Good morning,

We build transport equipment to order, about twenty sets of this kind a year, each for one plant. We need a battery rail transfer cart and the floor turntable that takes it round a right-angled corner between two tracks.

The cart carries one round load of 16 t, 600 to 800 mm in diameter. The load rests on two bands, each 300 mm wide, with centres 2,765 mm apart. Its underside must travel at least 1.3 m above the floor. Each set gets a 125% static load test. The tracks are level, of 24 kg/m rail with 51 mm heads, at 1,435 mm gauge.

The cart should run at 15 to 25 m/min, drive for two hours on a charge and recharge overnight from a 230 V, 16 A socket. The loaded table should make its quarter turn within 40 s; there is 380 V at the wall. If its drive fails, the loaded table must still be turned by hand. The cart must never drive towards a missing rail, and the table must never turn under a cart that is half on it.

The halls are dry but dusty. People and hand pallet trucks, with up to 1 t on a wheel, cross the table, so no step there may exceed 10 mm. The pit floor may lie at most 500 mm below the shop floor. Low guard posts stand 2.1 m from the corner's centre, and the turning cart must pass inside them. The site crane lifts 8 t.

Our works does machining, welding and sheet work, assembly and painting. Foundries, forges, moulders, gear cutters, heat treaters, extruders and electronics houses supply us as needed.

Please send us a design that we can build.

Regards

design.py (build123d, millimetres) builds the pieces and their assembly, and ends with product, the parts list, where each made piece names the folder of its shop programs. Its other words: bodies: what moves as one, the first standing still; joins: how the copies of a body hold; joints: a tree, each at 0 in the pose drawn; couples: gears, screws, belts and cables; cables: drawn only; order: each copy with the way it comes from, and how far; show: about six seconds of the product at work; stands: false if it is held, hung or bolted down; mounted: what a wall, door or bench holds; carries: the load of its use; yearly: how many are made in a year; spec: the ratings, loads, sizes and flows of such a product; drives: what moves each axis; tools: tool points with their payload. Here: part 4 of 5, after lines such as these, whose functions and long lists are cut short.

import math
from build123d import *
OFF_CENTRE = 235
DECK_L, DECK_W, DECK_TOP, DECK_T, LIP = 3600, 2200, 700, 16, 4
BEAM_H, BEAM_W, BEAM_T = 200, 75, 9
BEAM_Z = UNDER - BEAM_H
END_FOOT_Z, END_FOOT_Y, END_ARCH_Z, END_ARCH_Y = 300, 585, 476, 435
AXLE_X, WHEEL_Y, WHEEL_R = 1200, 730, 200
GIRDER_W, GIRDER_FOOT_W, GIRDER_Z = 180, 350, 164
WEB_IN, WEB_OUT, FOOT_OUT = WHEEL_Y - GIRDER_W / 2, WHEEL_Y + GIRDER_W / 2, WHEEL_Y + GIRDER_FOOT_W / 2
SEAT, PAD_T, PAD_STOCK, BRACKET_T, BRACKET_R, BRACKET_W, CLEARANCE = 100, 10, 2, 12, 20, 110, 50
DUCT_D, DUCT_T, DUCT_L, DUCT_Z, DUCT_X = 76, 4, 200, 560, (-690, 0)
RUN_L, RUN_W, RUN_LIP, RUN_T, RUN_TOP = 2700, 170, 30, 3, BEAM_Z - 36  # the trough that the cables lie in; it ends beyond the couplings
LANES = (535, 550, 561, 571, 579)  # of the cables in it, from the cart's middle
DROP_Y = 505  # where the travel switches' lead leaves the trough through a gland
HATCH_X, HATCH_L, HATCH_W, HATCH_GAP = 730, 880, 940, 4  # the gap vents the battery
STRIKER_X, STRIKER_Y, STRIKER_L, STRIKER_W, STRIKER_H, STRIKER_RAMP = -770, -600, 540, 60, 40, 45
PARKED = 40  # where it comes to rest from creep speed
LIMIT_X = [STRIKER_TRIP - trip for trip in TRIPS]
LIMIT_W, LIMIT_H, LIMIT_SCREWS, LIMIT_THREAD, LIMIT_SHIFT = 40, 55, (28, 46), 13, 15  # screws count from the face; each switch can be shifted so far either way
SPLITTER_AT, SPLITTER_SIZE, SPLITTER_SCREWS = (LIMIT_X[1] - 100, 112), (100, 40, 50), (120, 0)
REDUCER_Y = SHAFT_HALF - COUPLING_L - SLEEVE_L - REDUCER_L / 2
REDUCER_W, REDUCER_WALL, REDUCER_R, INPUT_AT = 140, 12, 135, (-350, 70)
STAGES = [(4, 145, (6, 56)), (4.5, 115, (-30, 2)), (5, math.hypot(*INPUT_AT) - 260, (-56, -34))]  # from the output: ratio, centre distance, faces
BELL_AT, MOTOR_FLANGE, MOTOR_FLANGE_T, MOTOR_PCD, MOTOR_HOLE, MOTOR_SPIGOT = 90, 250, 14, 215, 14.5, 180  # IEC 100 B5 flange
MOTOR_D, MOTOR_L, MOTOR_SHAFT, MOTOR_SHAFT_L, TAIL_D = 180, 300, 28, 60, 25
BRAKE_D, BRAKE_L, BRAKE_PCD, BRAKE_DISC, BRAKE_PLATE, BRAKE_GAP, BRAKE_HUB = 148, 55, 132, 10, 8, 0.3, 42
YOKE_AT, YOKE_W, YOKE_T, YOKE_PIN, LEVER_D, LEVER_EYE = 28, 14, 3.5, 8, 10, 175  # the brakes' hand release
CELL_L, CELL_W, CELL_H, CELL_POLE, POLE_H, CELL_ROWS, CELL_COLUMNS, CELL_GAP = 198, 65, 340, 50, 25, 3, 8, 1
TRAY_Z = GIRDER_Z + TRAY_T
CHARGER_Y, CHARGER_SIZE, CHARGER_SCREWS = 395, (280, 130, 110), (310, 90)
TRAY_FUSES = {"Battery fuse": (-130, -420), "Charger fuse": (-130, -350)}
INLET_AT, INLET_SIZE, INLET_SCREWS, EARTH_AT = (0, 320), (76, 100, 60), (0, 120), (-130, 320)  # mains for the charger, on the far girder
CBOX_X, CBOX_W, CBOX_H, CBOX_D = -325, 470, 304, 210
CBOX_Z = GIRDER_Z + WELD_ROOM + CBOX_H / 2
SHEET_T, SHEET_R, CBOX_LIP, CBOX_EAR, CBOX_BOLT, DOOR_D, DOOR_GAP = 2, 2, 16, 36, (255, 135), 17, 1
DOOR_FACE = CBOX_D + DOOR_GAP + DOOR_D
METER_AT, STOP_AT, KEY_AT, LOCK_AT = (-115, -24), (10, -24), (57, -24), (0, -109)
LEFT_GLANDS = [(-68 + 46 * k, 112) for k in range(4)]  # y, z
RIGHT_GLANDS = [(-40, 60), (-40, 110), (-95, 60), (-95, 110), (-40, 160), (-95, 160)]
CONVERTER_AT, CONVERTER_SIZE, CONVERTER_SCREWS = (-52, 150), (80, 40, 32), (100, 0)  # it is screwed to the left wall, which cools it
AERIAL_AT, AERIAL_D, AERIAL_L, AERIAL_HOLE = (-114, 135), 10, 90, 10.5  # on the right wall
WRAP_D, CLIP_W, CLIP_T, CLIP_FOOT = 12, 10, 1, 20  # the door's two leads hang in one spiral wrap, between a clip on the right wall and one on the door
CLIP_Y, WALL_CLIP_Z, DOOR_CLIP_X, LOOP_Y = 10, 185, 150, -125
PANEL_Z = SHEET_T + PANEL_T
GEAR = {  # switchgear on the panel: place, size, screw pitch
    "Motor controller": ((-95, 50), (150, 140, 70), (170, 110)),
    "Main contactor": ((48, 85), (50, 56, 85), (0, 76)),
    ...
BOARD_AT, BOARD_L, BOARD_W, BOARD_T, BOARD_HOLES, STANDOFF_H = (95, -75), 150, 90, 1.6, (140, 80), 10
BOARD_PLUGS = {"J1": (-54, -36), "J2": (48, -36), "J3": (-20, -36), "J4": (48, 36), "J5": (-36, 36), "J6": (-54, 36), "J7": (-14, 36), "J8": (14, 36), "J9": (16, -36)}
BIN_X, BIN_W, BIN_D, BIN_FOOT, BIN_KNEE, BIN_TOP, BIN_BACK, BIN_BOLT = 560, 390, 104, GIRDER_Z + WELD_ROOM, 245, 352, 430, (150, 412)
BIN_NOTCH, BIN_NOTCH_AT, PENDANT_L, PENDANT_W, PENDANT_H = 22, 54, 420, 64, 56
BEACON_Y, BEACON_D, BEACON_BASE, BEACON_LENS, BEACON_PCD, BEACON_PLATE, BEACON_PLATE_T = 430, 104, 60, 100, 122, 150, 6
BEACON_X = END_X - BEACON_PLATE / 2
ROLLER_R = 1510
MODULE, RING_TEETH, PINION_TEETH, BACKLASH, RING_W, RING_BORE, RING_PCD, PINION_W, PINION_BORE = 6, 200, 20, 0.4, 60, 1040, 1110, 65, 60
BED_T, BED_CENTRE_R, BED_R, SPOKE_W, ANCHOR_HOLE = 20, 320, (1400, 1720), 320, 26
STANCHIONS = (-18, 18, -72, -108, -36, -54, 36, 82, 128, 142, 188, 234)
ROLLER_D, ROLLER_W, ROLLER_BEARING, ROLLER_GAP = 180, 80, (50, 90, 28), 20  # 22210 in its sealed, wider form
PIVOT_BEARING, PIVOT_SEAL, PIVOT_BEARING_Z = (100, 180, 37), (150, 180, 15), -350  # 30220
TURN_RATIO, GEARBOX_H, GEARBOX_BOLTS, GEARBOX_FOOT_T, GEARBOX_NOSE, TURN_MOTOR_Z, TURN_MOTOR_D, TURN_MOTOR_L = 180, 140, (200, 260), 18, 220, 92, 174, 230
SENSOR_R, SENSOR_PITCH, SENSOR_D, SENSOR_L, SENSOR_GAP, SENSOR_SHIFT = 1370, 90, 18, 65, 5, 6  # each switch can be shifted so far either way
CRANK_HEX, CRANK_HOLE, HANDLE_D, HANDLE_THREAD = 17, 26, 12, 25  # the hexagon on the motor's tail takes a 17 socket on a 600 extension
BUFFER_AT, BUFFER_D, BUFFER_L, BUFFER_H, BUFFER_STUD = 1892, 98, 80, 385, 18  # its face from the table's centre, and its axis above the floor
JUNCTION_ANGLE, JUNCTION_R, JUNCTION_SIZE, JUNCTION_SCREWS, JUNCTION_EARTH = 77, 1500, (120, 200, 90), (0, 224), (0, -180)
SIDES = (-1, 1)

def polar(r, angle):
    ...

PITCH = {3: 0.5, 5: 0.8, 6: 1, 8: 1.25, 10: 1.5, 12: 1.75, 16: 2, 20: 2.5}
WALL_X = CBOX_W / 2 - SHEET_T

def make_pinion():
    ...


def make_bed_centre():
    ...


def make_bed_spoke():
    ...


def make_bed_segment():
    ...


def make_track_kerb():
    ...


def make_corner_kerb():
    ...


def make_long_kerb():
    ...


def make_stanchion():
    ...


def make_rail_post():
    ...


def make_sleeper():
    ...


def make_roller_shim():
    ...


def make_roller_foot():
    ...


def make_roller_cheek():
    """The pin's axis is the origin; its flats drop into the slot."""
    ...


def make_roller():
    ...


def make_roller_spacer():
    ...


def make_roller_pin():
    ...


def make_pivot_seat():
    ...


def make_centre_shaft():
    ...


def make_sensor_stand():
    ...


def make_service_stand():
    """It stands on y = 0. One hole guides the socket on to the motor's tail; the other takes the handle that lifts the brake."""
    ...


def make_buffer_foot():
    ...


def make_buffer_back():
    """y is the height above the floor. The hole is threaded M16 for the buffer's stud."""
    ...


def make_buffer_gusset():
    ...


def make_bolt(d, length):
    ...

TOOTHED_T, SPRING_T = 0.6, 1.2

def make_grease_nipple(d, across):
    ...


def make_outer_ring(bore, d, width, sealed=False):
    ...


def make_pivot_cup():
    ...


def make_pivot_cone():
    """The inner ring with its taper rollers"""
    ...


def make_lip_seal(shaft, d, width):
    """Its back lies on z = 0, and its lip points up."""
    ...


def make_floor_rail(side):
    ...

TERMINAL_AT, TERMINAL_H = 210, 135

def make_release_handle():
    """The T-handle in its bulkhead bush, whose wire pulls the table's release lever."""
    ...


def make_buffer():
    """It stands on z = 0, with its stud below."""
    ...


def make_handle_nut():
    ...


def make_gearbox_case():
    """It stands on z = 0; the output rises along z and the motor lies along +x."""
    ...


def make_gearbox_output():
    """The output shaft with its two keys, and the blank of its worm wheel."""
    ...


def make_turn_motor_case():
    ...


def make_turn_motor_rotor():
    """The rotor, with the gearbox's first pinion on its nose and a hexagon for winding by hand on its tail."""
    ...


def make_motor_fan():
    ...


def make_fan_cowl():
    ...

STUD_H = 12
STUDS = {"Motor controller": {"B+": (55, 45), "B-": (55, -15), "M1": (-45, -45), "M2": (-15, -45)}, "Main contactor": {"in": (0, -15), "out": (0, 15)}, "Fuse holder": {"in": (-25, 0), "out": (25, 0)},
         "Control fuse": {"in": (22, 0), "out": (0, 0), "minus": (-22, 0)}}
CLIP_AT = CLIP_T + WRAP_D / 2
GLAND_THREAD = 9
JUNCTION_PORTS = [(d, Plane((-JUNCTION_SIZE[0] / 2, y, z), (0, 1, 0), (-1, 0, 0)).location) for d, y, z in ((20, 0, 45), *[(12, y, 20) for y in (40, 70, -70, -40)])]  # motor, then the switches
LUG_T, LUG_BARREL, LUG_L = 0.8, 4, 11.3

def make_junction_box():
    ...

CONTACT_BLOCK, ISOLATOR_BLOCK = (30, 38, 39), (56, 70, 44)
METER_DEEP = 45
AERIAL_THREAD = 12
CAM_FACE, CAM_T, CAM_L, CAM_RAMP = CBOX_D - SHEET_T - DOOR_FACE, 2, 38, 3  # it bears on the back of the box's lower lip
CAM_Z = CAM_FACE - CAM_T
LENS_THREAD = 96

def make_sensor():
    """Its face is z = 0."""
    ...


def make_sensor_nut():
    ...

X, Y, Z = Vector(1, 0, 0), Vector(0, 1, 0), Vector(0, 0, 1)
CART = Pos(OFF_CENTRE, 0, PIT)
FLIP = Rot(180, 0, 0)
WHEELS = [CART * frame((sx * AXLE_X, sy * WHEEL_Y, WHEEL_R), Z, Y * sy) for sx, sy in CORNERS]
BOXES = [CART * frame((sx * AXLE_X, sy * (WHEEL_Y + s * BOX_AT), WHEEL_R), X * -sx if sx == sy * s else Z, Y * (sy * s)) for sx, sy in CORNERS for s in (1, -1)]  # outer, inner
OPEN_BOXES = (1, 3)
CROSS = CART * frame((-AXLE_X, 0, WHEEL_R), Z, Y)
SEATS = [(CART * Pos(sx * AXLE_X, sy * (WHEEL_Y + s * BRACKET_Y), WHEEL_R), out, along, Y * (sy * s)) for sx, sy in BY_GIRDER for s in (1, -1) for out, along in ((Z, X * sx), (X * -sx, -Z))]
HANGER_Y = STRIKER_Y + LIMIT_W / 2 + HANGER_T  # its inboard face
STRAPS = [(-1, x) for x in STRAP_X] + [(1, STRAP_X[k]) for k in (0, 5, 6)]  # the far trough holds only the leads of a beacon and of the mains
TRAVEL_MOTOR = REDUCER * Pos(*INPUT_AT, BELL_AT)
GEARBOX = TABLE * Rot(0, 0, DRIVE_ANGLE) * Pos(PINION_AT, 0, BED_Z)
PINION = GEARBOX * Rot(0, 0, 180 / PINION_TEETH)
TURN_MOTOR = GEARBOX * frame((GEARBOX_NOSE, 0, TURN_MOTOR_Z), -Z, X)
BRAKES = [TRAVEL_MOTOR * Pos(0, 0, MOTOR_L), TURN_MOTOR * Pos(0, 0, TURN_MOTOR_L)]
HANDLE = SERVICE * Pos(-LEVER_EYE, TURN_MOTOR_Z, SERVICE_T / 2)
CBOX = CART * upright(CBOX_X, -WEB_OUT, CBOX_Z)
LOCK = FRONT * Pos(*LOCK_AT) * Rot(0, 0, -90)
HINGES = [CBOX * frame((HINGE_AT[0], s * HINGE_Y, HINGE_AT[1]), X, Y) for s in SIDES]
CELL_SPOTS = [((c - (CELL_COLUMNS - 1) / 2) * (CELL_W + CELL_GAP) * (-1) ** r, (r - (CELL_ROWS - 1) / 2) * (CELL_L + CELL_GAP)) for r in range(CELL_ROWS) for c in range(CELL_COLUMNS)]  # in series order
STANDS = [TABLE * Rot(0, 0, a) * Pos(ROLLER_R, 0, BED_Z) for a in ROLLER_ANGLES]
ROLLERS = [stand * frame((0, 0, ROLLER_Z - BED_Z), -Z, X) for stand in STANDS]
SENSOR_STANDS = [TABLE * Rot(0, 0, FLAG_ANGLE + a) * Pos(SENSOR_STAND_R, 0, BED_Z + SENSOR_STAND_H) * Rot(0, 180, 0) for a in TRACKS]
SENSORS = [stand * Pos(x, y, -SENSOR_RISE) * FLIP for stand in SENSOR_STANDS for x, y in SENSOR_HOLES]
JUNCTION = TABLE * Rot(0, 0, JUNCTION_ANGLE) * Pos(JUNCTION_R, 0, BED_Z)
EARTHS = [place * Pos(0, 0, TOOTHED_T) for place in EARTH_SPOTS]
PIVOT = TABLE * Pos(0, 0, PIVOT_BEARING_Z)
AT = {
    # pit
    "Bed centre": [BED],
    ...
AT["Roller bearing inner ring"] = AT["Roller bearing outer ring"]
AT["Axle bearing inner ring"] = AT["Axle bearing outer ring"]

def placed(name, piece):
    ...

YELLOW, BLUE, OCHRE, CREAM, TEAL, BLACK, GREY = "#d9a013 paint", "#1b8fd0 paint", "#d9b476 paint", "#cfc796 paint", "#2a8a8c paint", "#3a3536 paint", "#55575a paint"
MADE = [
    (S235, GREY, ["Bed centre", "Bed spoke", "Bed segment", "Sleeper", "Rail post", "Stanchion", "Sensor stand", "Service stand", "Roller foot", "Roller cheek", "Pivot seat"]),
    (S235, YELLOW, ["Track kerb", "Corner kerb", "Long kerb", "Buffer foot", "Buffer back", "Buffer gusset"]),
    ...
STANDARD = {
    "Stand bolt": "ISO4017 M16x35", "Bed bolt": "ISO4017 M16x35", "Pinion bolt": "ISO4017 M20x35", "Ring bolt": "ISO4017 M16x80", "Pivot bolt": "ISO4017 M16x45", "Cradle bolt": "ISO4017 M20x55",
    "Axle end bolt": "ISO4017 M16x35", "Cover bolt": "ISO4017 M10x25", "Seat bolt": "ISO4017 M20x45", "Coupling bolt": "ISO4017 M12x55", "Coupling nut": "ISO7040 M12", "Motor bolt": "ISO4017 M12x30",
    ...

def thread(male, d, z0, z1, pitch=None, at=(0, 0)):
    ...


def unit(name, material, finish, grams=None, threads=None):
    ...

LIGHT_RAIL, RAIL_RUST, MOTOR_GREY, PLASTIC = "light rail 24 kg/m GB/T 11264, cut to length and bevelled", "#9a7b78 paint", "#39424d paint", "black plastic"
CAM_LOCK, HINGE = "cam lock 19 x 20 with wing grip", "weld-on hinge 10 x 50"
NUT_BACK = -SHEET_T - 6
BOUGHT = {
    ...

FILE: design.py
    "Travel switch": unit("inductive proximity switch 40 x 40 x 55, flush, range 30 mm, 24 V, normally open and normally closed outputs", "PBT-GF30", PLASTIC, 150,
                          [{"male": False, "d": 5, "pitch": PITCH[5], "from": [0, LIMIT_W / 2, at], "to": [0, LIMIT_W / 2 - LIMIT_THREAD, at]} for at in LIMIT_SCREWS]),
    "Switch splitter": unit("sensor distribution box IP67, three keyed M12 sockets with two signals each, and an 8-core lead", "PA6", PLASTIC, 200),
    "Cable strap": unit("black nylon tie for a flat bundle, 7.6 wide and 200 long", "PA6", PLASTIC, 3),
    "Door clip": unit("weld-on cable clip 10 x 1 with a soft tongue, for 12 mm", "steel", CREAM, 4),
    "Door gasket": unit("self-adhesive seal of soft EPDM foam, wedge section 12 x 22", "foam", "black rubber"),
    "Hinge pin half": unit(HINGE, "steel", CREAM, 16),
    "Hinge socket half": unit(HINGE, "steel", CREAM, 10),
    "Motor controller": unit("reversing DC motor controller 48 V 150 A", "aluminium", "aluminium", 1900),
    "Main contactor": unit("DC contactor 150 A, coil 24 V 12 W", "PA6", PLASTIC, 550),
    "Fuse holder": unit("fuse holder with ANL fuse 100 A", "PA6", PLASTIC, 150),
    "Control fuse": unit("fuse holder with bolt-down fuse 5 A 58 V and a minus stud", "PA6", PLASTIC, 80),
    "Converter": unit("DC converter 48 V to 24 V 5 A, fused input", "aluminium", "aluminium", 350),
    "Radio receiver": unit("two-way radio control 433 MHz, 24 V, with pendant input and relay outputs of 6 A", "ABS", "#d9a013 plastic", 200),
    "Aerial": unit("stub aerial 433 MHz with bulkhead M10 and coaxial lead", "ABS", PLASTIC, 30, [thread(True, AERIAL_D, 0, -AERIAL_THREAD, 1)]),
    "Aerial nut": unit("thin nut M10 x 1", "brass", "nickel", 3, [thread(False, AERIAL_D, -SHEET_T, -SHEET_T - 3, 1)]),
    "Standoff": unit("hexagon standoff M3 x 10, male and female", "brass", "brass", 2, [thread(True, 3, 0, -5), thread(False, 3, STANDOFF_H, STANDOFF_H - 7)]),
    **{name: unit(f"cable gland M{d} x 1.5", "PA6", PLASTIC, grams, [thread(True, d, 0, -GLAND_THREAD, 1.5)]) for name, d, grams in (("Gland", 20, 12), ("Mains gland", 20, 12), ("Small gland", 12, 4))},
    "Duct bush": unit("weld-in end bush for 76 mm steel conduit", "steel", YELLOW),
    "Gland nut": unit("gland lock nut M20 x 1.5", "PA6", PLASTIC, 3, [thread(False, 20, -SHEET_T, -SHEET_T - 5, 1.5)]),
    "Isolator": unit("battery isolator handle 22 mm", "PA6", "#c0281e plastic", 60, [thread(True, 22, 0, -14, 1)]),
    "Isolator block": unit("battery isolator switch 48 V 200 A", "PA6", PLASTIC, 260, [thread(False, 22, -SHEET_T, NUT_BACK, 1)]),
    "Discharge meter": unit("battery discharge meter 48 V, 52 mm", "ABS", "#33353a plastic", 90, [thread(True, 52, 0, -20, 1.5)]),
    "Meter ring": unit("ring nut for a 52 mm meter", "ABS", PLASTIC, 8, [thread(False, 52, -SHEET_T, NUT_BACK, 1.5)]),
    "Stop button": unit("emergency stop head 22 mm, mushroom 40", "PA6", "#c0281e plastic", 40, [thread(True, 22, 0, -14, 1)]),
    "Stop contacts": unit("contact block, normally closed, 24 V 6 A", "PA6", PLASTIC, 30, [thread(False, 22, -SHEET_T, NUT_BACK, 1)]),
    "Key switch": unit("key switch head 22 mm: off, on, and start with spring return", "PA6", PLASTIC, 50, [thread(True, 22, 0, -14, 1)]),
    "Key contacts": unit("contact block, two normally open, 24 V 6 A", "PA6", PLASTIC, 30, [thread(False, 22, -SHEET_T, NUT_BACK, 1)]),
    "Lock barrel": unit(CAM_LOCK, "zinc", "chrome", 25, [thread(True, 19, 0, CAM_FACE + 0.1, 1)]),
    "Lock plug": unit(CAM_LOCK, "zinc", "dark grey paint", 25, [thread(False, 5, CAM_Z, CAM_Z + 12)]),
    "Lock nut": unit("cam lock nut M19 x 1", "steel", "zinc steel", 4, [thread(False, 19, -SHEET_T, -SHEET_T - 3, 1)]),
    "Lock cam": unit("cam lock tongue 38 with ramp", "steel", "zinc steel", 12),
    "Pendant": unit("hand pendant 24 V: forward, reverse, speed, stop", "ABS", "#2b2a2c plastic", 900),
    "Pendant stop": unit("hand pendant 24 V: forward, reverse, speed, stop", "ABS", "#c0281e plastic", 20),
    "Beacon base": unit("LED beacon with sounder 24 V 5 W", "ABS", "#c9c9cc plastic", 350, [thread(False, LENS_THREAD, -BEACON_BASE, 10 - BEACON_BASE, 2)]),
    "Beacon lens": unit("LED beacon with sounder 24 V 5 W", "PC", "#e0201a plastic", 120, [thread(True, LENS_THREAD, -BEACON_BASE, 8 - BEACON_BASE, 2)]),
}
PIECES = {name: {"folder": name.lower().replace(" ", "_"), "material": material, "finish": finish} for material, finish, names in MADE for name in names}
PIECES |= {name: {"bought": size} for name, size in STANDARD.items()} | BOUGHT
PIECES["Wheel"]["inside"] = "#a5231c paint"
PIECES["Cover bolt"]["finish"], PIECES["Seat bolt"]["finish"] = BLACK, YELLOW


# ================================================================ bodies and joins
def copies(*names):
    return [f"{name}-{k + 1}" for name in names for k in range(len(AT[name]))]


def some(name, *numbers):
    return [f"{name}-{k}" for k in numbers]


def listed(what):
    return copies(what) if isinstance(what, str) else what


def joined(how, these, *others):
    """Pairs the copies off evenly with each of the others: the longer list is shared out in turn among the shorter."""
    joins = []
    for a, b in ((listed(these), listed(those)) for those in others):
        count = max(len(a), len(b))
        joins += [[a[k * len(a) // count], b[k * len(b) // count], how] for k in range(count)]
    return joins


def welded(these, *others):
    return joined("weld", these, *others)


def between(first, last):
    """The copies of all pieces from one to another, as they stand in AT."""
    names = list(AT)
    return copies(*names[names.index(first):names.index(last) + 1])


OUTER_WEBS, CRADLE_BASES, KERBS = copies("Box side web", "Outer web"), copies("Long cradle base", "Short cradle base"), copies("Track kerb", "Corner kerb", "Long kerb")
GIRDER_WEBS = [OUTER_WEBS[0], "Inner web-1"] * 2 + [OUTER_WEBS[1], "Inner web-2"] * 2
WHEEL_BOXES = [(2 * w + 1, 2 * w + 2) for w in range(4)]
END_PLATES = {w: [k + 1 for k, box in enumerate(b for b in range(8) if b not in OPEN_BOXES) if box // 2 == w] for w in range(4)}


def wheelset(w):
    """What turns with a wheel."""
    return [copies("Driven axle", "Idle axle")[w], *[f"{name}-{w + 1}" for name in ("Wheel", "Wheel key", "Wheel spacer")], *some("Axle bearing inner ring", *WHEEL_BOXES[w]),
            *some("Axle end plate", *END_PLATES[w]), *some("Axle end bolt", *END_PLATES[w])]


BODIES = {
    "disc": [*between("Middle top plate", "Pivot bolt"), *copies("Centre shaft", "Pivot bearing cone", "Pivot nipple")],
    **{f"roller {k}": [f"Roller-{k}", *some("Roller bearing outer ring", 2 * k - 1, 2 * k)] for k in range(1, len(ROLLERS) + 1)},
    "pinion": copies("Gearbox output", "Pinion", "Pinion cap", "Pinion bolt"),
    "turn rotor": [*copies("Turn motor rotor", "Motor fan"), "Brake disc-2"],
    "driven axle": [*wheelset(0), *wheelset(1), *between("Seal sleeve", "Reducer key"), "Reducer output-1"],
    "near idle wheel": wheelset(2),
    "far idle wheel": wheelset(3),
    "slow layshaft": copies("Slow layshaft"),
    "fast layshaft": copies("Fast layshaft"),
    "armature": [*copies("Reducer input", "Travel motor armature"), "Brake disc-1"],
    "door": [*copies("Door", "Door gasket", "Hinge socket half"), "Door clip-2", *between("Discharge meter", "Lock nut")],
    "lock": copies("Lock plug", "Lock cam", "Cam screw"),
}
EARTH_STACK = ("Toothed washer", "Earth lug", "Spring washer", "Earth screw")
PIT_FITTINGS = [*some("Foot screw", 1, 2), "Mains gland-1", *some("Small gland", 1, 2, 3, 4), *[f"{name}-1" for name in EARTH_STACK], "Brake body-2", "Brake plate-2", "Release lever-2", *some("Brake screw", 4, 5, 6)]
TAKEN = {*PIT_FITTINGS, *[copy for body in BODIES.values() for copy in body]}
BODIES = {"pit": PIT_FITTINGS, "cart": [copy for copy in between("Deck plate", "Beacon lens") if copy not in TAKEN], **BODIES}

JOINS = [
    # pit; rails are welded hot, with low-hydrogen rod
    *welded("Bed spoke", "Bed centre", "Bed segment"), *welded("Bed segment", some("Bed segment", 2, 3, 4, 1)),
    *welded(copies("Rail post")[::4], some("Bed segment", 4, 1, 3, 4)), *[join for k in range(3) for join in welded(copies("Rail post")[k + 1::4], copies("Sleeper")[k::3])],
    *welded("Rail post", [f"{side} floor rail-{k}" for k in (1, 2) for side in ("Right", "Left")]),
    *welded("Stanchion", some("Bed segment", *[a % 360 // 90 + 1 for a in STANCHIONS])),
    *welded(copies("Stanchion")[:6], KERBS[:3]), *welded(copies("Stanchion")[6:], KERBS[3:]), *welded(KERBS[3:4], KERBS[4:]),
    *welded("Sensor stand", some("Bed segment", 2, 1)), *welded("Service stand", some("Bed segment", 1, 4)), *welded("Roller cheek", "Roller foot"),
    *welded("Buffer back", "Buffer foot"), *welded("Buffer gusset", "Buffer foot", "Buffer back"),
    *joined("rests", "Roller pin", "Roller cheek"), *joined("press", "Roller bearing outer ring", "Roller"),
    *joined("press", "Pivot seat", "Pivot bearing cup", "Pivot seal"), *joined("press", "Pivot bearing cone", "Centre shaft"),
    *joined("press", "Motor fan", "Turn motor rotor"), *joined("press", "Fan cowl", "Turn motor case"),
    # disc
    *welded("Middle top plate", "Lid ledge", "Inner rail web", "Cross web", "Hub web", "Short hub web", some("Long hub web", 1, 2), "End rim", "Striker"),
    *joined("rests", "Pivot lid", "Lid ledge"), *joined("rests", "Drive hatch", some("Long hub web", 3, 4)),
    *[join for web in copies("Inner rail web") for join in welded("Cross web", [web])],
    *welded("Hub web", ["Cross web-3"], ["Cross web-4"]), *welded("Short hub web", some("Cross web", 3, 4), some("Cross web", 2, 5)), *welded("Long hub web", some("Cross web", 2, 5), some("Cross web", 1, 6)),
    *welded("Rail seat", "Inner rail web", "Outer rail web", "Disc rail"),
    *welded("Side top plate", "Outer rail web", "Long rib", "Short rib", "Side rim"), *welded("Outer rail web", "Long rib", "Short rib"), *welded("Side rim", "Long rib", "Short rib"),
    *[join for rim in copies("End rim") for join in welded([rim], "Side rim", "Inner rail web", "Outer rail web")],
    *welded("Roller track", some("End rim", 2, 1, 1, 2), some("Side rim", 2, 1), some("Roller track", 2, 3, 4, 1)), *welded("Switch flag", ["Roller track-2"]),
    *welded(some("Roller track", 3, 4, 1, 2), "Inner rail web", "Outer rail web"), *welded(some("Roller track", 4, 3, 2, 1), "Long rib", "Short rib"),
    *welded("Hub plate", some("Cross web", 2, 3, 4, 5), "Hub web", "Short hub web"),
    # frame
    *welded("Girder flange", "Inner web", OUTER_WEBS, "Keel gusset"), *welded("Diaphragm", "Inner web", OUTER_WEBS, "Girder flange"), *welded("Cable duct", "Inner web", OUTER_WEBS),
    *welded("Wheel bracket", GIRDER_WEBS, "Girder flange", "Seat pad", "Keel gusset"), *welded("Shelf", OUTER_WEBS, "Deep outrigger"),
    *[join for ribs in ("Deep outrigger", "Wheel outrigger", "Middle outrigger") for join in welded(ribs, OUTER_WEBS, "Skirt", "Deck plate")],
    *[join for web in copies("Inner web") for join in welded([web], "Cross beam", "End plate")],
    *welded("Stringer", some("Cross beam", 2, 3, 4), some("Cross beam", 3, 4, 5)),
    *welded("Deck plate", "Inner web", OUTER_WEBS, "Skirt", "Cross beam", "Stringer", "Bolt bar", "Corner plate", "Notch plate", "End plate"),
    *welded("Corner plate", OUTER_WEBS, "Skirt", "Notch plate"), *welded("Notch plate", some("End plate", 1, 2, 1, 2)),
    *welded("Reducer seat", some("Cross beam", 1, 2)), *welded("Switch hanger", ["Girder flange-1"]), *welded("Beacon plate", "End plate"), *welded("Battery tray", "Girder flange", "Tray stop"),
    *joined("rests", "Hatch", some("Cross beam", 5, 6)), *joined("glue", "Rating plate", "Box side web"),
    # cradles
    *welded("Post", CRADLE_BASES, "Post cap", "Side gusset"), *welded("Side gusset", CRADLE_BASES),
    *welded("End gusset", some("Post", 1, 1, 2, 2, 3, 4), [CRADLE_BASES[0], *CRADLE_BASES]), *welded("Tie", some("Post", 1, 3), some("Post", 2, 4)),
    # wheelsets
    *joined("press", copies("Driven axle", "Idle axle"), "Wheel", "Axle bearing inner ring"), *joined("press", "Axle seal", "Bearing box"), *joined("press", "Stub seal", "Seal cover"),
    *joined("press", "Coupling hub", [*copies("Driven axle"), *copies("Cross shaft") * 2]),
    # electrics
    *joined("rests", "Cell", "Battery tray"), *welded("Box shell", "Left wall", "Right wall", "Switchgear panel"), *welded("Hinge pin half", "Right wall"), *welded("Hinge socket half", "Door"),
    *welded("Duct bush", "Cable duct"), *welded("Cable shelf", "Inner web"), *welded("Bin front", "Bin back"), *joined("rests", "Pendant", "Bin back"), *joined("glue", "Door gasket", "Door"),
    *welded("Door clip", copies("Right wall", "Door")), *joined("linked", "Cable strap", some("Cable shelf", *[SIDES.index(s) + 1 for s, _ in STRAPS])),
]


# ================================================================ joints
def spot(place, *point):
    return [round(v, 3) for v in (place * Pos(*point)).position]


def heading(place, way=Z):
    return [round(v, 6) + 0.0 for v in (place * Pos(way)).position - place.position]


def hinge(name, on, place, **more):
    return {"name": name, "type": "hinge", "on": on, "moves": name, "at": spot(place, 0, 0, 0), "axis": heading(place), **more}


# From creep speed the cart stops in 10, at ON_TABLE. Without its slow-down it takes 153, and would end 103 past the table's centre, 40 before its flanges meet the kerb.
# The disc's rails are flush at both ends. The buffers on the floor meet the cart's nose 96 past the centre, and give 40; the range ends 1 short of them.
ON_TABLE = PARKED - OFF_CENTRE
TRAVEL = (DECK_L / 2 - LIP - BUFFER_AT - OFF_CENTRE + 1, 2750)  # out until all four wheels stand on the floor rails
ROLLING, ROLLER_RATIO = math.degrees(1 / WHEEL_R), -2 * ROLLER_R / ROLLER_D
JOINTS = [
    {"name": "turn", "type": "hinge", "on": "pit", "moves": "disc", "at": spot(PIVOT, 0, 0, 0), "axis": [0, 0, 1], "range": [-180, 180], "after": {"travel": ON_TABLE}, "lifts_off": True},
    {"name": "travel", "type": "slide", "on": "disc", "moves": "cart", "at": spot(CART, 0, 0, 0), "axis": [1, 0, 0], "range": list(TRAVEL), "lifts_off": True},
    hinge("pinion", "pit", PINION * Pos(0, 0, GEARBOX_H / 2)),
    hinge("turn rotor", "pit", TURN_MOTOR),
    *[hinge(f"roller {k + 1}", "pit", roller) for k, roller in enumerate(ROLLERS)],
    hinge("driven axle", "cart", CROSS),
    hinge("near idle wheel", "cart", WHEELS[2] * FLIP),
    hinge("far idle wheel", "cart", WHEELS[3]),
    hinge("slow layshaft", "cart", AT["Slow layshaft"][0]),
    hinge("fast layshaft", "cart", AT["Fast layshaft"][0]),
    hinge("armature", "cart", TRAVEL_MOTOR),
    hinge("door", "cart", HINGES[0], range=[0, 185], after={"lock": 90}, holds_by="hand", lifts_off=True),
    hinge("lock", "door", LOCK, range=[0, 90], holds_by=["Lock cam-1", "Box shell-1"]),
]
COUPLES = [
    {"follows": "pinion", "drive": "turn", "ratio": -RING_TEETH / PINION_TEETH, "between": ["Pinion-1", "Ring gear-1"]},
    {"follows": "turn rotor", "drive": "pinion", "ratio": TURN_RATIO, "between": ["Turn motor rotor-1", "Gearbox output-1"], "unit": True},
    {"follows": "driven axle", "drive": "travel", "ratio": ROLLING, "between": ["Wheel-1", "Disc rail-1"], "friction": True},
    {"follows": "near idle wheel", "drive": "travel", "ratio": ROLLING, "between": ["Wheel-3", "Right floor rail-1"], "friction": True},
    {"follows": "far idle wheel", "drive": "travel", "ratio": ROLLING, "between": ["Wheel-4", "Left floor rail-1"], "friction": True},
    {"follows": "slow layshaft", "drive": "driven axle", "ratio": STAGES[0][0], "between": ["Slow layshaft-1", "Reducer output-1"], "unit": True},
    {"follows": "fast layshaft", "drive": "slow layshaft", "ratio": -STAGES[1][0], "between": ["Fast layshaft-1", "Slow layshaft-1"], "unit": True},
    {"follows": "armature", "drive": "fast layshaft", "ratio": -STAGES[2][0], "between": ["Reducer input-1", "Fast layshaft-1"], "unit": True},
]


def table_at(angle):
    return {"turn": angle, **{f"roller {k + 1}": round(angle * ROLLER_RATIO) for k in range(len(ROLLERS))}}


# ================================================================ cables
POWER, FLEX, LEAD, CORE, HOSE = 10, 7, 5, 3, 21  # 25 mm2 battery cable or mains lead, control leads outside and inside the box, single core, coil or coaxial lead, flexible conduit


def cable(d, place, *corners, on="cart"):
    """A cable through corners that count in that place. A fourth number is a corner's radius; a body's name says what carries the cable from there on."""
    points = []
    for corner in corners:
        if isinstance(corner, str):
            on = corner
        else:
            points.append((on, Vector(spot(place, *corner[:3])), corner[3] if len(corner) > 3 else 3.5 * d))
    ways = [(b[1] - a[1]).normalized() for a, b in zip(points, points[1:])]
    through = [(*points[0][:2], ways[0])]
    for (body, corner, radius), before, after in zip(points[1:], ways, ways[1:]):
        half = math.radians(before.get_angle(after)) / 2
        middle = corner + (after - before).normalized() * radius * (1 / math.cos(half) - 1)
        through += [(body, corner - before * radius * math.tan(half), before), (body, middle, (before + after).normalized()), (body, corner + after * radius * math.tan(half), after)]
    through.append((*points[-1][:2], ways[-1]))
    return {"d": d, "finish": "black rubber", "through": [[body, [round(v, 2) for v in p], [round(v, 4) for v in way]] for body, p, way in through]}


def boxed(*points):
    """Points of the control box, as the cart counts them."""
    return [(CBOX_X + x, -WEB_OUT - z, CBOX_Z + y) for x, y, z in points]


def stud(name, terminal):
    (x, y), size, _ = GEAR[name]
    dx, dy = STUDS[name][terminal]
    return x + dx, y + dy, PANEL_Z + size[2] + STUD_H - 5


def lifted(point, z):
    return (*point[:2], z)


def plug(name, z):
    """Out of a plug of the relay board, up to that height."""
    at = (BOARD_AT[0] + BOARD_PLUGS[name][0], BOARD_AT[1] + BOARD_PLUGS[name][1])
    return [(*at, PANEL_Z + STANDOFF_H + BOARD_T), (*at, z)]


def pole(k, side):
    return HATCH_X + CELL_SPOTS[k][0], CELL_SPOTS[k][1] + side * CELL_POLE, TRAY_Z + CELL_H + POLE_H - 8


def cell_link(k):
    """The cells stand turned about in turn, so the links of a row lie on alternate sides."""
    row, column = divmod(k, CELL_COLUMNS)
    if column < CELL_COLUMNS - 1:
        side = (-1) ** (column + (row == 0))
        return cable(POWER, CART, pole(k, side), pole(k + 1, side))
    a, b = pole(k, (-1) ** row), pole(k + 1, -1)
    return cable(POWER, CART, a, *[(p[0] - 60, *p[1:]) for p in (a, b) if row], b)


RUN_Z, IN_BEAM, IN_PORT = RUN_TOP + POWER / 2 + 1, BEAM_Z + BEAM_T + FLEX / 2 + 1, GLAND_THREAD + 3


def through_duct(k, dx, dz, y, depth):
    """From outside the near girder, at that depth, through a duct and down to the run at y."""
    x, z = DUCT_X[k] + dx, DUCT_Z + dz
    return [(x, -WEB_OUT - depth, z), (x, y, z), (x, y, RUN_Z)]


def left_way(gland, y):
    """The four leads hang in a bundle of two by two, from the box up to the duct."""
    (height, depth), dx, dz = LEFT_GLANDS[gland], (HOSE / 2 + 1) * SIDES[gland // 2], (HOSE / 2 + 1) * SIDES[1 - gland % 2]
    return [(*boxed((-CBOX_W / 2 - 36, height, depth))[0], 30), (DUCT_X[0] + dx, -WEB_OUT - depth - dz, CBOX_Z + height - 10, 60), *through_duct(0, dx, dz, y, depth + dz)]


def conduit(gland):
    """It sheathes that lead from the gland's nose into the duct."""
    nose, sag, (x, y, z), *_ = left_way(gland, 0)
    return cable(HOSE, CART, *boxed((-CBOX_W / 2 - 26, *LEFT_GLANDS[gland])), nose, sag, (x, y, z, 35), (x, -WHEEL_Y, z))


def right_way(gland, dx, dz, y):
    height, depth = RIGHT_GLANDS[gland]
    return [(DUCT_X[1] + dx, -WEB_OUT - depth, CBOX_Z + height), *through_duct(1, dx, dz, y, depth)]


PLUS_POLE, MINUS_POLE = pole(0, 1), pole(len(CELL_SPOTS) - 1, -1)
OVER_CELLS, CHARGER_TOP = PLUS_POLE[2] + 55, TRAY_Z + CHARGER_SIZE[2]
MOTOR_TERMINAL = Vector(INPUT_AT[0] - AXLE_X + 45, REDUCER_Y - BELL_AT - TERMINAL_AT, WHEEL_R + INPUT_AT[1] + TERMINAL_H - 22)
BRAKE_TERMINAL = Vector(INPUT_AT[0] - AXLE_X + BRAKE_D / 2, REDUCER_Y - BELL_AT - MOTOR_L - 46, WHEEL_R + INPUT_AT[1])
BEACON_TERMINAL = Vector(BEACON_X - BEACON_D / 2 - 1, -BEACON_Y, END_ARCH_Z - 30)
PENDANT_TERMINAL = Vector(BIN_X + PENDANT_L / 2 + 30, -WEB_OUT - BIN_NOTCH_AT, BIN_TOP - BIN_NOTCH + PENDANT_H / 2)
B_PLUS, B_MINUS, M1, M2 = [stud("Motor controller", t) for t in ("B+", "B-", "M1", "M2")]
FUSE_IN, FUSE_OUT, MAIN_IN, MAIN_OUT = [stud(name, t) for name in ("Fuse holder", "Main contactor") for t in ("in", "out")]
CONTROL_IN, CONTROL_OUT, CONTROL_MINUS = [stud("Control fuse", t) for t in ("in", "out", "minus")]
CONTROLLER_TOP, RECEIVER_TOP = [PANEL_Z + GEAR[name][1][2] for name in ("Motor controller", "Radio receiver")]
CONVERTER_IN, CONVERTER_OUT, CONVERTER_RADIO = [(CONVERTER_SIZE[2] - WALL_X, CONVERTER_AT[0] + y, CONVERTER_AT[1] + z) for y, z in ((35, -8), (-35, -8), (-35, 8))]
CONTACTS_Z, METER_Z = DOOR_FACE - 30, DOOR_FACE - METER_DEEP


def tray_stud(name, terminal, z=None):
    x, y = TRAY_FUSES[name]
    return HATCH_X + x + STUDS["Fuse holder"][terminal][0], y, z or TRAY_Z + GEAR["Fuse holder"][1][2] + STUD_H - 5


def stowed_lead():
    """Over the bin's cheek, three metres of spare lead in loops inside it, and up past the pendant to its end."""
    turns, back, front = 4, 14, 94
    left, right, low, high, over = BIN_X - 170, BIN_X + 170, BIN_KNEE + 5, BIN_TOP - BIN_NOTCH - 12, BIN_BACK + 20
    loops = ([(left, low), (right, low), (right, high), (left, high)] * turns)[1:-2]
    return [(left - 90, -WEB_OUT - back, over, 50), (left + 40, -WEB_OUT - back, over), (left + 40, -WEB_OUT - back, low),
            *[(x, -WEB_OUT - back - (front - back) * (k + 1) / len(loops), z) for k, (x, z) in enumerate(loops)],
            (right, -WEB_OUT - front, over), (PENDANT_TERMINAL.X + 55, PENDANT_TERMINAL.Y - 20, over), tuple(PENDANT_TERMINAL + X * 55), tuple(PENDANT_TERMINAL)]


def earth_wire(k, length):
    return cable(CORE, EARTHS[k], (LUG_L, 0, LUG_BARREL / 2), (LUG_L + 12, 0, LUG_BARREL / 2), (length - 35, 0, 25 - TOOTHED_T), (length, 0, 25 - TOOTHED_T), on=("pit", "cart")[k]) | {"finish": "green plastic"}


def last_stretch(terminal, way, y):
    """Along the run at y, and across to a terminal that faces that way along the cart."""
    x = terminal.X + way
    return [(x, y, RUN_Z), (x, terminal.Y, terminal.Z), tuple(terminal)]


LOOP_TOP, LOOP_R, CLIPPED_Z = CLIP_Y + 50, 38, DOOR_FACE - SHEET_T - CLIP_AT


def door_loop(dz):
    """The loop that hangs between the two clips. It is 320 long."""
    return [(WALL_X - CLIP_AT, LOOP_Y, WALL_CLIP_Z + dz, LOOP_R), "door", (DOOR_CLIP_X, LOOP_Y, CLIPPED_Z + dz, LOOP_R)]


def over_hinge(start, side):
    """From that point of the panel up to the wall's clip, through the loop, and out of the door's clip. The two leads lie side by side."""
    dz = side * (LEAD / 2 + 0.3)
    return [lifted(start, WALL_CLIP_Z + dz), *[(start[0], LOOP_TOP, WALL_CLIP_Z + dz)] * (start[1] < 0), (WALL_X - CLIP_AT, LOOP_TOP, WALL_CLIP_Z + dz), *door_loop(dz), (DOOR_CLIP_X, LOOP_TOP, CLIPPED_Z + dz)]


def limit_lead(k, depth):
    """Up from a travel switch, through the hanger's window, and into the splitter's end at that depth."""
    x, y, z = LIMIT_X[k], HANGER_Y + depth, CLEARANCE + LIMIT_H + 20
    return cable(LEAD, CART, (x, STRIKER_Y, CLEARANCE + LIMIT_H), (x, STRIKER_Y, z), (x, y, z), (SPLITTER_AT[0] + math.copysign(SPLITTER_SIZE[0] / 2, x - SPLITTER_AT[0]), y, z))


def switch_lead(k):
    """Down from a position switch, and round the pit's floor to the junction box."""
    x, y, _ = spot(SENSORS[k], 0, 0, 0)
    start, radius, z = math.degrees(math.atan2(y, x)), 1300 - 12 * k, BED_T + 12
    port = JUNCTION * JUNCTION_PORTS[k + 1][1]
    end = math.degrees(math.atan2(port.position.Y, port.position.X))
    steps = round(abs(end - start) / 12)
    floor = [(*polar(radius, start + (end - start) * n / steps), z) for n in range(steps + 1)]
    return cable(LEAD, Pos(), spot(SENSORS[k], 0, 0, -SENSOR_L - 8), (x, y, z), *floor, spot(port, 0, 0, 60), spot(port, 0, 0, -IN_PORT), on="pit")


CABLES = [
    # battery and power
    *[cell_link(k) for k in range(len(CELL_SPOTS) - 1)],
    cable(POWER, CART, *boxed((190, 35, 110), (190, *RIGHT_GLANDS[1])), *right_way(1, 14, -8, -LANES[1]), (490, -LANES[1], RUN_Z), (560, -LANES[1], 520),
          tray_stud("Battery fuse", "out", 520), tray_stud("Battery fuse", "out")),
    cable(POWER, CART, PLUS_POLE, (440, *PLUS_POLE[1:]), (440, TRAY_FUSES["Battery fuse"][1], PLUS_POLE[2]), tray_stud("Battery fuse", "in", 400), tray_stud("Battery fuse", "in")),
    cable(POWER, CART, tray_stud("Battery fuse", "in"), tray_stud("Charger fuse", "in")),
    cable(POWER, CART, *boxed(B_MINUS, (20, 35, B_MINUS[2]), (130, 10, 70), (180, *RIGHT_GLANDS[0])), *right_way(0, -14, -8, -LANES[2]), (1060, -LANES[2], RUN_Z), (1060, -LANES[2], MINUS_POLE[2]),
          (1060, *MINUS_POLE[1:]), MINUS_POLE),
    cable(POWER, CBOX, (183, FUSE_IN[1], 125), lifted(FUSE_IN, 125), FUSE_IN),
    cable(POWER, CBOX, FUSE_OUT, lifted(FUSE_OUT, MAIN_IN[2]), MAIN_IN),
    cable(POWER, CBOX, MAIN_OUT, (10, 99, MAIN_OUT[2]), (-14, 97, B_PLUS[2]), B_PLUS),
    cable(POWER, CART, *boxed(M1, (-165, 14, 102), (-200, *LEFT_GLANDS[2])), *left_way(2, -LANES[1]), *last_stretch(MOTOR_TERMINAL + Y * 18, 115, -LANES[1])),
    cable(POWER, CART, *boxed(M2, (-128, 40, 105), (-175, *LEFT_GLANDS[3])), *left_way(3, -LANES[2]), *last_stretch(MOTOR_TERMINAL - Y * 18, 95, -LANES[2])),
    # charger
    cable(FLEX, CART, tray_stud("Charger fuse", "out"), tray_stud("Charger fuse", "out", OVER_CELLS), (HATCH_X - 105, CHARGER_Y, OVER_CELLS), (HATCH_X - 105, CHARGER_Y, CHARGER_TOP)),
    cable(FLEX, CART, lifted(MINUS_POLE, OVER_CELLS - 50), lifted(MINUS_POLE, OVER_CELLS), (HATCH_X + 105, CHARGER_Y, OVER_CELLS), (HATCH_X + 105, CHARGER_Y, CHARGER_TOP)),
    cable(POWER, CART, (INLET_AT[0], WEB_OUT + 40, INLET_AT[1] + INLET_SIZE[1] / 2 - IN_PORT), (DUCT_X[1], WEB_OUT + 40, DUCT_Z), (DUCT_X[1], LANES[2], DUCT_Z), (DUCT_X[1], LANES[2], RUN_Z), (HATCH_X - 140, LANES[2], RUN_Z),
          (HATCH_X, 540, 530), (HATCH_X, CHARGER_Y + 30, 530), (HATCH_X, CHARGER_Y + 30, CHARGER_TOP)),
    earth_wire(1, INLET_AT[0] - EARTH_AT[0] - INLET_SIZE[0] / 2 + IN_PORT),
    cable(FLEX, CART, *boxed((-110, 60, CONTROLLER_TOP), (-110, 60, 160), (150, *RIGHT_GLANDS[4])), *right_way(4, 0, 16, -LANES[3]), (HATCH_X + 70, -LANES[3], RUN_Z), (HATCH_X + 70, -LANES[3], OVER_CELLS),
          (HATCH_X + 70, CHARGER_Y, OVER_CELLS), (HATCH_X + 70, CHARGER_Y, CHARGER_TOP)),
    # controls
    cable(POWER, CBOX, FUSE_OUT, CONTROL_IN),
    cable(CORE, CBOX, B_MINUS, lifted(B_MINUS, 108), (CONTROL_MINUS[0], B_MINUS[1], 108), CONTROL_MINUS),
    cable(LEAD, CBOX, CONTROL_OUT, lifted(CONTROL_OUT, CONVERTER_IN[2]), (-150, *CONVERTER_IN[1:]), CONVERTER_IN),
    cable(LEAD, CBOX, CONTROL_OUT, *over_hinge(CONTROL_OUT, -1), (-50, LOOP_TOP, CONTACTS_Z), (-50, METER_AT[1], METER_Z - 25), (*METER_AT, METER_Z - 25), (*METER_AT, METER_Z)),
    cable(LEAD, CBOX, *plug("J1", CONVERTER_OUT[2]), (-150, *CONVERTER_OUT[1:]), CONVERTER_OUT),
    cable(LEAD, CBOX, CONVERTER_RADIO, (-170, *CONVERTER_RADIO[1:]), (-170, -110, 100), (-170, -110, 28), (-105, -110, 28)),
    cable(LEAD, CBOX, plug("J2", 0)[0], *over_hinge(plug("J2", 0)[0], 1), (105, LOOP_TOP, CLIPPED_Z + 3), (105, -30, CONTACTS_Z), (KEY_AT[0] + CONTACT_BLOCK[0] / 2, -30, CONTACTS_Z)),
    cable(WRAP_D, CBOX, (WALL_X - CLIP_AT, CLIP_Y + 2 * CLIP_W, WALL_CLIP_Z), *door_loop(0), (DOOR_CLIP_X, CLIP_Y + 2 * CLIP_W, CLIPPED_Z)),
    cable(LEAD, CBOX, (KEY_AT[0] - CONTACT_BLOCK[0] / 2, KEY_AT[1], CONTACTS_Z), (STOP_AT[0] + CONTACT_BLOCK[0] / 2, STOP_AT[1], CONTACTS_Z), on="door"),
    cable(LEAD, CBOX, *plug("J3", 80), (-50, -72, 80), (-50, -72, RECEIVER_TOP)),
    cable(LEAD, CBOX, (-90, -78, RECEIVER_TOP), (-90, -78, 103), (-80, -5, 103), (-80, -5, CONTROLLER_TOP)),
    cable(CORE, CBOX, (CBOX_W / 2 - AERIAL_THREAD, *AERIAL_AT), (208, *AERIAL_AT), (208, -138, 62), (-50, -138, 62), (-50, -110, 62), (-50, -110, RECEIVER_TOP)),
    cable(CORE, CBOX, *plug("J7", 55), (48, 20, 55), (48, 57, 55)),
    cable(LEAD, CBOX, *plug("J8", 100), (-30, 0, 100), (-30, 0, CONTROLLER_TOP)),
    cable(FLEX, CART, *boxed((-70, -95, RECEIVER_TOP), (-70, *RIGHT_GLANDS[3])), (-10, -930, CBOX_Z + RIGHT_GLANDS[3][0], 100), (130, -925, 140, 90), (270, -900, 170, 60), *stowed_lead()),

    # travel switches
    cable(FLEX, CART, *boxed(*plug("J9", RIGHT_GLANDS[5][1]), (190, *RIGHT_GLANDS[5])), *right_way(5, 25, 0, -LANES[0]), (SPLITTER_AT[0] + 130, -LANES[0], RUN_Z),
          (SPLITTER_AT[0] + 60, -DROP_Y, RUN_Z + 25), *[(SPLITTER_AT[0], -y, z) for y, z in ((DROP_Y, RUN_Z + 25), (DROP_Y, RUN_Z - 70), (LANES[0], GIRDER_Z + 30), (LANES[0], SPLITTER_AT[1] + SPLITTER_SIZE[1] / 2))]),
    *[limit_lead(k, depth) for k, depth in enumerate((20, 20, 38))],
    # brake and beacons
    cable(FLEX, CART, *boxed(*plug("J6", 92), (-130, -62, 92), (-190, *LEFT_GLANDS[0])), *left_way(0, -LANES[3]), *last_stretch(BRAKE_TERMINAL, 45, -LANES[3])),
    cable(FLEX, CART, *boxed(*plug("J5", LEFT_GLANDS[1][1]), (-170, *LEFT_GLANDS[1])), *left_way(1, -LANES[4]), (-1125, -LANES[4], RUN_Z), (-1135, -LANES[4], 520), (-1210, -500, IN_BEAM),
          (-1210, 500, IN_BEAM), (-1135, LANES[4], 520), (-1125, LANES[4], RUN_Z), *last_stretch(BEACON_TERMINAL.rotate(Axis.Z, 180), 120, LANES[4])),
    cable(FLEX, CART, *boxed(*plug("J4", 60), (195, *RIGHT_GLANDS[2])), *right_way(2, 0, -22, -LANES[4]), *last_stretch(BEACON_TERMINAL, -120, -LANES[4])),
    *[conduit(k) for k in range(len(LEFT_GLANDS))],
    # pit
    cable(POWER, GEARBOX, (GEARBOX_NOSE + TURN_MOTOR_L / 2, TERMINAL_H, TURN_MOTOR_Z), (GEARBOX_NOSE + TURN_MOTOR_L / 2, 420, 12, 120), (0, 850, 12, 200),
          *[spot(GEARBOX.inverse() * JUNCTION, x - JUNCTION_SIZE[0] / 2, 0, 45) for x in (-250, IN_PORT)], on="pit"),
    cable(LEAD, TURN_MOTOR, (0, BRAKE_D / 2, TURN_MOTOR_L + 35), (0, 112, TURN_MOTOR_L + 35), (0, 112, TURN_MOTOR_L / 2 + 49), on="pit"),
    cable(CORE, Pos(), spot(HANDLE, 0, 0, -HANDLE_THREAD), spot(AT["Release lever"][1], 0, LEVER_EYE, YOKE_AT - YOKE_W / 2), on="pit") | {"finish": "steel"},
    earth_wire(0, -JUNCTION_EARTH[1] - JUNCTION_SIZE[1] / 2),
    *[switch_lead(k) for k in range(len(SENSORS))],
]


# ================================================================ order of assembly
def put(what, way=Z, travel=100):
    return {"put": listed(what), "from": list(way), "travel": travel}


def singly(what, way=Z, travel=100):
    return [put([copy], way, travel) for copy in listed(what)]


def inserted(what, travel=100, way=Z):
    """Steps that bring each copy in along an axis of its own."""
    steps = {}
    for copy in listed(what):
        name, k = copy.rsplit("-", 1)
        steps.setdefault(tuple(heading(AT[name][int(k) - 1], way)), []).append(copy)
    return [put(together, axis, travel) for axis, together in steps.items()]


def slipped(what, way, travel, sideways, reach):
    """It comes from the side, and then goes in along the way."""
    return {"put": what, "path": [[round(v, 3) for v in Vector(move).normalized() * length] for move, length in ((way, travel), (sideways, reach))]}


def aside(name, steps, way=Z, travel=100):
    """A group that is built by itself, and then put in."""
    return [{"group": name, "steps": steps}, put([f"@{name}"], way, travel)]


def bearing(kind, k, travel=80):
    rings = [f"{kind} bearing outer ring-{k}", f"{kind} bearing inner ring-{k}"]
    return put(rings, heading(AT[f"{kind} bearing outer ring"][k - 1]), travel)


def roller_steps(k):
    return [put([f"Roller-{k}"]), bearing("Roller", 2 * k - 1), *inserted([f"Roller pin-{k}"], 130, -Z), bearing("Roller", 2 * k), *inserted(some("Roller spacer", 2 * k - 1, 2 * k), 30)]


def brake_steps(k):
    return [put(some("Brake disc", k) + some("Brake plate", k) + some("Brake body", k) + some("Release lever", k), heading(BRAKES[k - 1]), 100), *inserted(some("Brake screw", *range(3 * k - 2, 3 * k + 1)), 70)]


def coupling_half(k):
    return some("Coupling hub", k) + some("Coupling sleeve", k)


def coupling_steps(name, lift):
    """They come along the cart, past the sleeve's barrel, and are tightened with a ring spanner."""
    return [slipped([copy], heading(place), lift, X * math.copysign(1, place.position.X - CROSS.position.X - 1), 200) for copy, place in zip(copies(name), AT[name])]


def earth_steps(k):
    return [step for name in EARTH_STACK for step in inserted(some(name, k), 20)]


def wheel_steps(w):
    out = heading(WHEELS[w])
    steps = [put(wheelset(w)[:1]), *inserted([f"Wheel key-{w + 1}"], 20, X), put([f"Wheel-{w + 1}"], out, 220), put([f"Wheel spacer-{w + 1}"], out)]
    plates = iter(END_PLATES[w])
    for b in WHEEL_BOXES[w]:
        way = heading(BOXES[b - 1])
        steps += [*aside(f"bearing box {b}", [put([f"Bearing box-{b}"]), *inserted([f"Axle seal-{b}"], 20), *inserted([f"Box nipple-{b}"], 20)], way, 220), bearing("Axle", b, 200)]
        if b - 1 in OPEN_BOXES:
            steps += [put([f"Seal sleeve-{w + 1}"], way, 160), *aside(f"seal cover {w + 1}", [put([f"Seal cover-{w + 1}"]), put([f"Stub seal-{w + 1}"], way, 20)], way, 170)]
        else:
            k = next(plates)
            steps += [put([f"{name}-{k}"], way, 60) for name in ("Axle end plate", "Axle end bolt", "Blind cover")]
        steps.append(put(some("Cover bolt", *range(4 * b - 3, 4 * b + 1)), way, 30))
        if b - 1 in OPEN_BOXES:
            steps += [*inserted([f"Coupling key-{w + 1}"], 20, X), put(coupling_half(w + 1), way, 120)]
    return steps


def shim_steps():
    return [put(some("Seat shim", 2 * b + 1, 2 * b + 2), away, 300 - 40 * (b % 2)) for b, (*_, away) in enumerate(SEATS[::2])]


def seat_bolt_steps(b):
    return [slipped(some("Seat bolt", k, k + 1), heading(AT["Seat bolt"][k]), 48, heading(BOXES[b]), 300 - 40 * (b % 2)) for k in (4 * b + 1, 4 * b + 3)]


def girder_steps(g):
    def own(name):
        half = len(AT[name]) // 2
        return copies(name)[g * half:(g + 1) * half]

    out = Y * SIDES[g]
    return [put(own("Girder flange")), put(own("Inner web")), put(own("Diaphragm"), out), put([OUTER_WEBS[g]], out), put(own("Cable duct"), out, 220), *inserted(own("Duct bush"), 30),
            *inserted(own("Wheel bracket"), 100, X), *inserted(own("Seat pad"), 30, -Z), put(own("Keel gusset"), -Z),
            put(own("Deep outrigger") + own("Wheel outrigger") + own("Middle outrigger"), out), put(own("Shelf"), out)]


def cradle_steps(c):
    posts, slopes = some("Post", 2 * c + 1, 2 * c + 2), (2 * c + 1, 2 * c + 2)
    gussets = copies("End gusset")[8:] if c else copies("End gusset")[:8]
    return [put([CRADLE_BASES[c]]), put(posts), *inserted(some("Tie", *range(4 * c + 1, 4 * c + 5)), 60, -Z), *inserted(gussets, 50, X), *inserted(some("Side gusset", *range(4 * c + 1, 4 * c + 5)), 50, X),
            *inserted(some("Post cap", *slopes)), *inserted(some("Pad", *slopes)), *inserted(some("Pad screw", *range(8 * c + 1, 8 * c + 9)), 30)]


PIT_STEPS = [
    put("Bed centre"), put("Bed spoke"), *singly("Bed segment"), put("Sleeper"), put("Rail post"), put(copies("Right floor rail", "Left floor rail")), put("Stanchion"), *singly(KERBS), put(copies("Sensor stand", "Service stand")), *inserted("Roller shim", 300, -X),
    *[step for k in range(1, 9) for step in aside(f"roller stand {k}", [put([f"Roller foot-{k}"]), put(some("Roller cheek", 2 * k - 1, 2 * k))], heading(STANDS[k - 1], -X), 300)], put("Stand bolt", Z, 40),
    *[step for k in range(1, 9) for step in aside(f"roller {k}", roller_steps(k))],
    put("Pivot seat"), put(some("Bed bolt", *range(1, 7)), Z, 40), put(copies("Pivot bearing cup", "Pivot bearing cone")), put("Pivot seal", Z, 40), put("Centre shaft"), put("Pivot nipple", Z, 20),
    *aside("gear motor", [put(copies("Gearbox case", "Gearbox output", "Turn motor case", "Turn motor rotor")), *brake_steps(2), *inserted("Motor fan", 40), *inserted("Fan cowl", 130)]),
    *inserted("Release handle", 40), *inserted("Handle nut", 25),
    put("Buffer foot"), put("Buffer back"), put("Buffer gusset"), *inserted("Buffer", 40),
    put("Position switch"), put(copies("Switch nut")[::2], Z, 50), *[slipped(some("Switch nut", 4 * k + 2, 4 * k + 4), -Z, 50, heading(stand, X), 300) for k, stand in enumerate(SENSOR_STANDS)],
    put("Junction box", heading(JUNCTION, -X), 300), put(some("Foot screw", 1, 2), Z, 20),
    *inserted(["Mains gland-1", *some("Small gland", 1, 2, 3, 4)], 40), *earth_steps(1),
]
DISC_STEPS = [  # it is welded and faced upside down
    put("Middle top plate"), put("Lid ledge", -Z), put("Cross web", -Z), put(copies("Hub web", "Short hub web", "Long hub web"), -Z, 200), put("Inner rail web", -Z, 200), put("Rail seat", -Z), put("Disc rail", Z, 120), put("Outer rail web", -Z, 200),
    put("Side top plate"), put(copies("Long rib", "Short rib"), -Z, 200), put("End rim", -Z, 200), put("Side rim", -Z, 200), *singly("Roller track", -Z), put("Switch flag", -Z), put("Hub plate", -Z),
    put("Striker"), put("Ring gear", -Z), put("Ring bolt", -Z),
]
MESH_STEPS = [  # through the hatch, once the disc is bolted to its pivot; the gearbox is shifted to give the backlash, and then bolted down
    put("Pinion", Z, 300), put("Pinion cap", Z, 250), put("Pinion bolt", Z, 40), put(some("Bed bolt", *range(7, 11)), Z, 40), put("Drive hatch"),
]
SHAFT_STEPS = [
    put("Cross shaft"), put("Reducer key", Z, 20), put(between("Reducer case", "Reducer input"), Y, 450), put(["Seal sleeve-3"], Y, 160), put(some("Coupling key", 3, 4), Z, 20),
    put(coupling_half(3), -Y, 120), put(coupling_half(4), Y, 120),
    *aside("travel motor", [put(copies("Travel motor case", "Travel motor armature", "Motor nameplate")), *brake_steps(1)], -Y), put("Motor bolt", -Y, 35), put("Reducer shim", Z, 20),
]
DOOR_STEPS = [
    put("Door"), put("Hinge socket half", X, 20), put(["Door clip-2"], Y, 30), put("Door gasket", Y, 30), put(copies("Discharge meter", "Stop button", "Key switch"), -Y, 60), put(copies("Meter ring", "Stop contacts", "Key contacts"), Y, 60),
    put(copies("Lock barrel", "Lock plug"), -Y, 40), put("Lock nut", Y, 30), put("Lock cam", Y, 20), put("Cam screw", Y, 20),
]
BOX_STEPS = [
    put("Box shell"), put("Switchgear panel", X, CBOX_W), put("Left wall", -X), put("Right wall", X), put("Hinge pin half", X, 20), put(["Door clip-1"], -X, 30),
    put(copies(*GEAR), -Y, 220), put("Gear screw", -Y, 20), put("Standoff", -Y, 20), put("Relay board", -Y, 220), put("Board screw", -Y, 20),
    *inserted(copies("Gland")[:-1], 20), *inserted(copies("Gland nut")[:-1], 15, -Z), put("Isolator", X, 20), put("Isolator block", -X, 20),
    put("Aerial", X, 20), put("Aerial nut", -X, 15), put("Converter", X, 30), put("Wall screw", -X, 20), put("Wall nut", X, 15),
    {"group": "door", "steps": DOOR_STEPS}, slipped(["@door"], Z, 20, -Y, 150),
]
CART_STEPS = [
    *aside("near girder", girder_steps(0)), *aside("far girder", girder_steps(1)),
    *aside("battery tray", [put("Battery tray"), put("Tray stop", Z, 200)], Z, 550), put(["Cable shelf-1"], Y), put(["Cable shelf-2"], -Y), put("Cross beam", Z, 220), put("Stringer", Z, 220), put(copies("Reducer seat", "Switch hanger"), -Z, 200),
    *inserted("Skirt", 100, -Z), put(some("Corner plate", 1, 3), -X), put(some("Corner plate", 2, 4), X), put(some("Notch plate", 1, 2), -Y), put(some("Notch plate", 3, 4), Y),
    put(["End plate-1"], -X), put(["End plate-2"], X), put("Beacon plate", -Z), *aside("deck", [put("Deck plate"), put("Bolt bar", -Z)]),
    *[step for w in range(len(WHEELS)) for step in aside(f"wheel {w + 1}", wheel_steps(w), -Z, 450)], *shim_steps(), *[step for b in range(len(BOXES)) for step in seat_bolt_steps(b)],
    *aside("travel drive", SHAFT_STEPS, -Z, 450), put("Reducer bolt", -Z, 50), *coupling_steps("Coupling bolt", 57), *coupling_steps("Coupling nut", 22),  # the drive goes in and comes out by itself
    put("Travel switch", -Z, 60), put("Switch screw", Y, 20), put("Switch splitter", Y, 60), put(some("Foot screw", 19, 20), Y, 20),
    put(copies("Gland")[-1:], -Z, 20), {"put": copies("Gland nut")[-1:], "path": [[0, 0, RUN_LIP], [0, 100, 0], [0, 0, -500]]},
    put("Cell", Z, 560), put(copies("Charger", *TRAY_FUSES), Z, 560), put(some("Foot screw", *range(3, 11)), Z, 20),
    put("Mains inlet", Y, 300), put(some("Foot screw", 11, 12), Y, 20), *earth_steps(2), *inserted(["Mains gland-2", "Small gland-5"], 30),
    *aside("control box", BOX_STEPS, -Y, 300), put(some("Box bolt", *range(1, 5)), -Y, 300),
    *aside("bin", [put("Bin back"), put("Bin front", -Y)], -Y, 300), put(some("Box bolt", 5, 6), -Y, 20), put("Rating plate", -Y, 20),
    slipped(copies("Pendant", "Pendant stop"), Z, 30, -Y, 300), put(copies("Beacon base", "Beacon lens"), -Z), put(some("Foot screw", *range(13, 19)), -Z, 20),
    {"put": copies("Cable strap"), "in_place": "tied"},
    *aside("hatch", [put("Hatch"), put("Hatch eye", Z, 20)]), *aside("near cradle", cradle_steps(0)), *aside("far cradle", cradle_steps(1)), put("Cradle bolt", Z, 60),
]
ORDER = [*PIT_STEPS, *aside("disc", DISC_STEPS, Z, 400), put("Pivot bolt", Z, 220), put("Pivot lid"), *MESH_STEPS, *aside("cart", CART_STEPS)]


if __name__ == "__main__":
    assembly = Compound(children=[
        *placed("Bed centre", make_bed_centre()),  # Bed centre
        *placed("Bed spoke", make_bed_spoke()),  # Bed spoke
        *placed("Bed segment", make_bed_segment()),  # Bed segment
        *placed("Sleeper", make_sleeper()),  # Sleeper
        *placed("Rail post", make_rail_post()),  # Rail post
        *placed("Right floor rail", make_floor_rail(-1)),  # Right floor rail
        *placed("Left floor rail", make_floor_rail(1)),  # Left floor rail
        *placed("Stanchion", make_stanchion()),  # Stanchion
        *placed("Track kerb", make_track_kerb()),  # Track kerb
        *placed("Corner kerb", make_corner_kerb()),  # Corner kerb
        *placed("Long kerb", make_long_kerb()),  # Long kerb
        *placed("Sensor stand", make_sensor_stand()),  # Sensor stand
        *placed("Service stand", make_service_stand()),  # Service stand
        *placed("Release handle", make_release_handle()),  # Release handle
        *placed("Handle nut", make_handle_nut()),  # Handle nut
        *placed("Buffer foot", make_buffer_foot()),  # Buffer foot
        *placed("Buffer back", make_buffer_back()),  # Buffer back
        *placed("Buffer gusset", make_buffer_gusset()),  # Buffer gusset
        *placed("Buffer", make_buffer()),  # Buffer
        *placed("Position switch", make_sensor()),  # Position switch
        *placed("Switch nut", make_sensor_nut()),  # Switch nut
        *placed("Junction box", make_junction_box()),  # Junction box
        *placed("Roller shim", make_roller_shim()),  # Roller shim
        *placed("Roller foot", make_roller_foot()),  # Roller foot
        *placed("Roller cheek", make_roller_cheek()),  # Roller cheek
        *placed("Stand bolt", make_bolt(16, 35)),  # Stand bolt
        *placed("Roller pin", make_roller_pin()),  # Roller pin
        *placed("Roller", make_roller()),  # Roller
        *placed("Roller bearing outer ring", make_outer_ring(*ROLLER_BEARING, sealed=True)),  # Roller bearing outer ring
        *placed("Roller spacer", make_roller_spacer()),  # Roller spacer
        *placed("Pivot seat", make_pivot_seat()),  # Pivot seat
        *placed("Pivot bearing cup", make_pivot_cup()),  # Pivot bearing cup
        *placed("Pivot bearing cone", make_pivot_cone()),  # Pivot bearing cone
        *placed("Pivot seal", make_lip_seal(*PIVOT_SEAL)),  # Pivot seal
        *placed("Centre shaft", make_centre_shaft()),  # Centre shaft
        *placed("Pivot nipple", make_grease_nipple(10, 11)),  # Pivot nipple
        *placed("Bed bolt", make_bolt(16, 35)),  # Bed bolt
        *placed("Gearbox case", make_gearbox_case()),  # Gearbox case
        *placed("Gearbox output", make_gearbox_output()),  # Gearbox output
        *placed("Turn motor case", make_turn_motor_case()),  # Turn motor case
        *placed("Turn motor rotor", make_turn_motor_rotor()),  # Turn motor rotor
        *placed("Motor fan", make_motor_fan()),  # Motor fan
        *placed("Fan cowl", make_fan_cowl()),  # Fan cowl
        *placed("Pinion", make_pinion()),  # Pinion
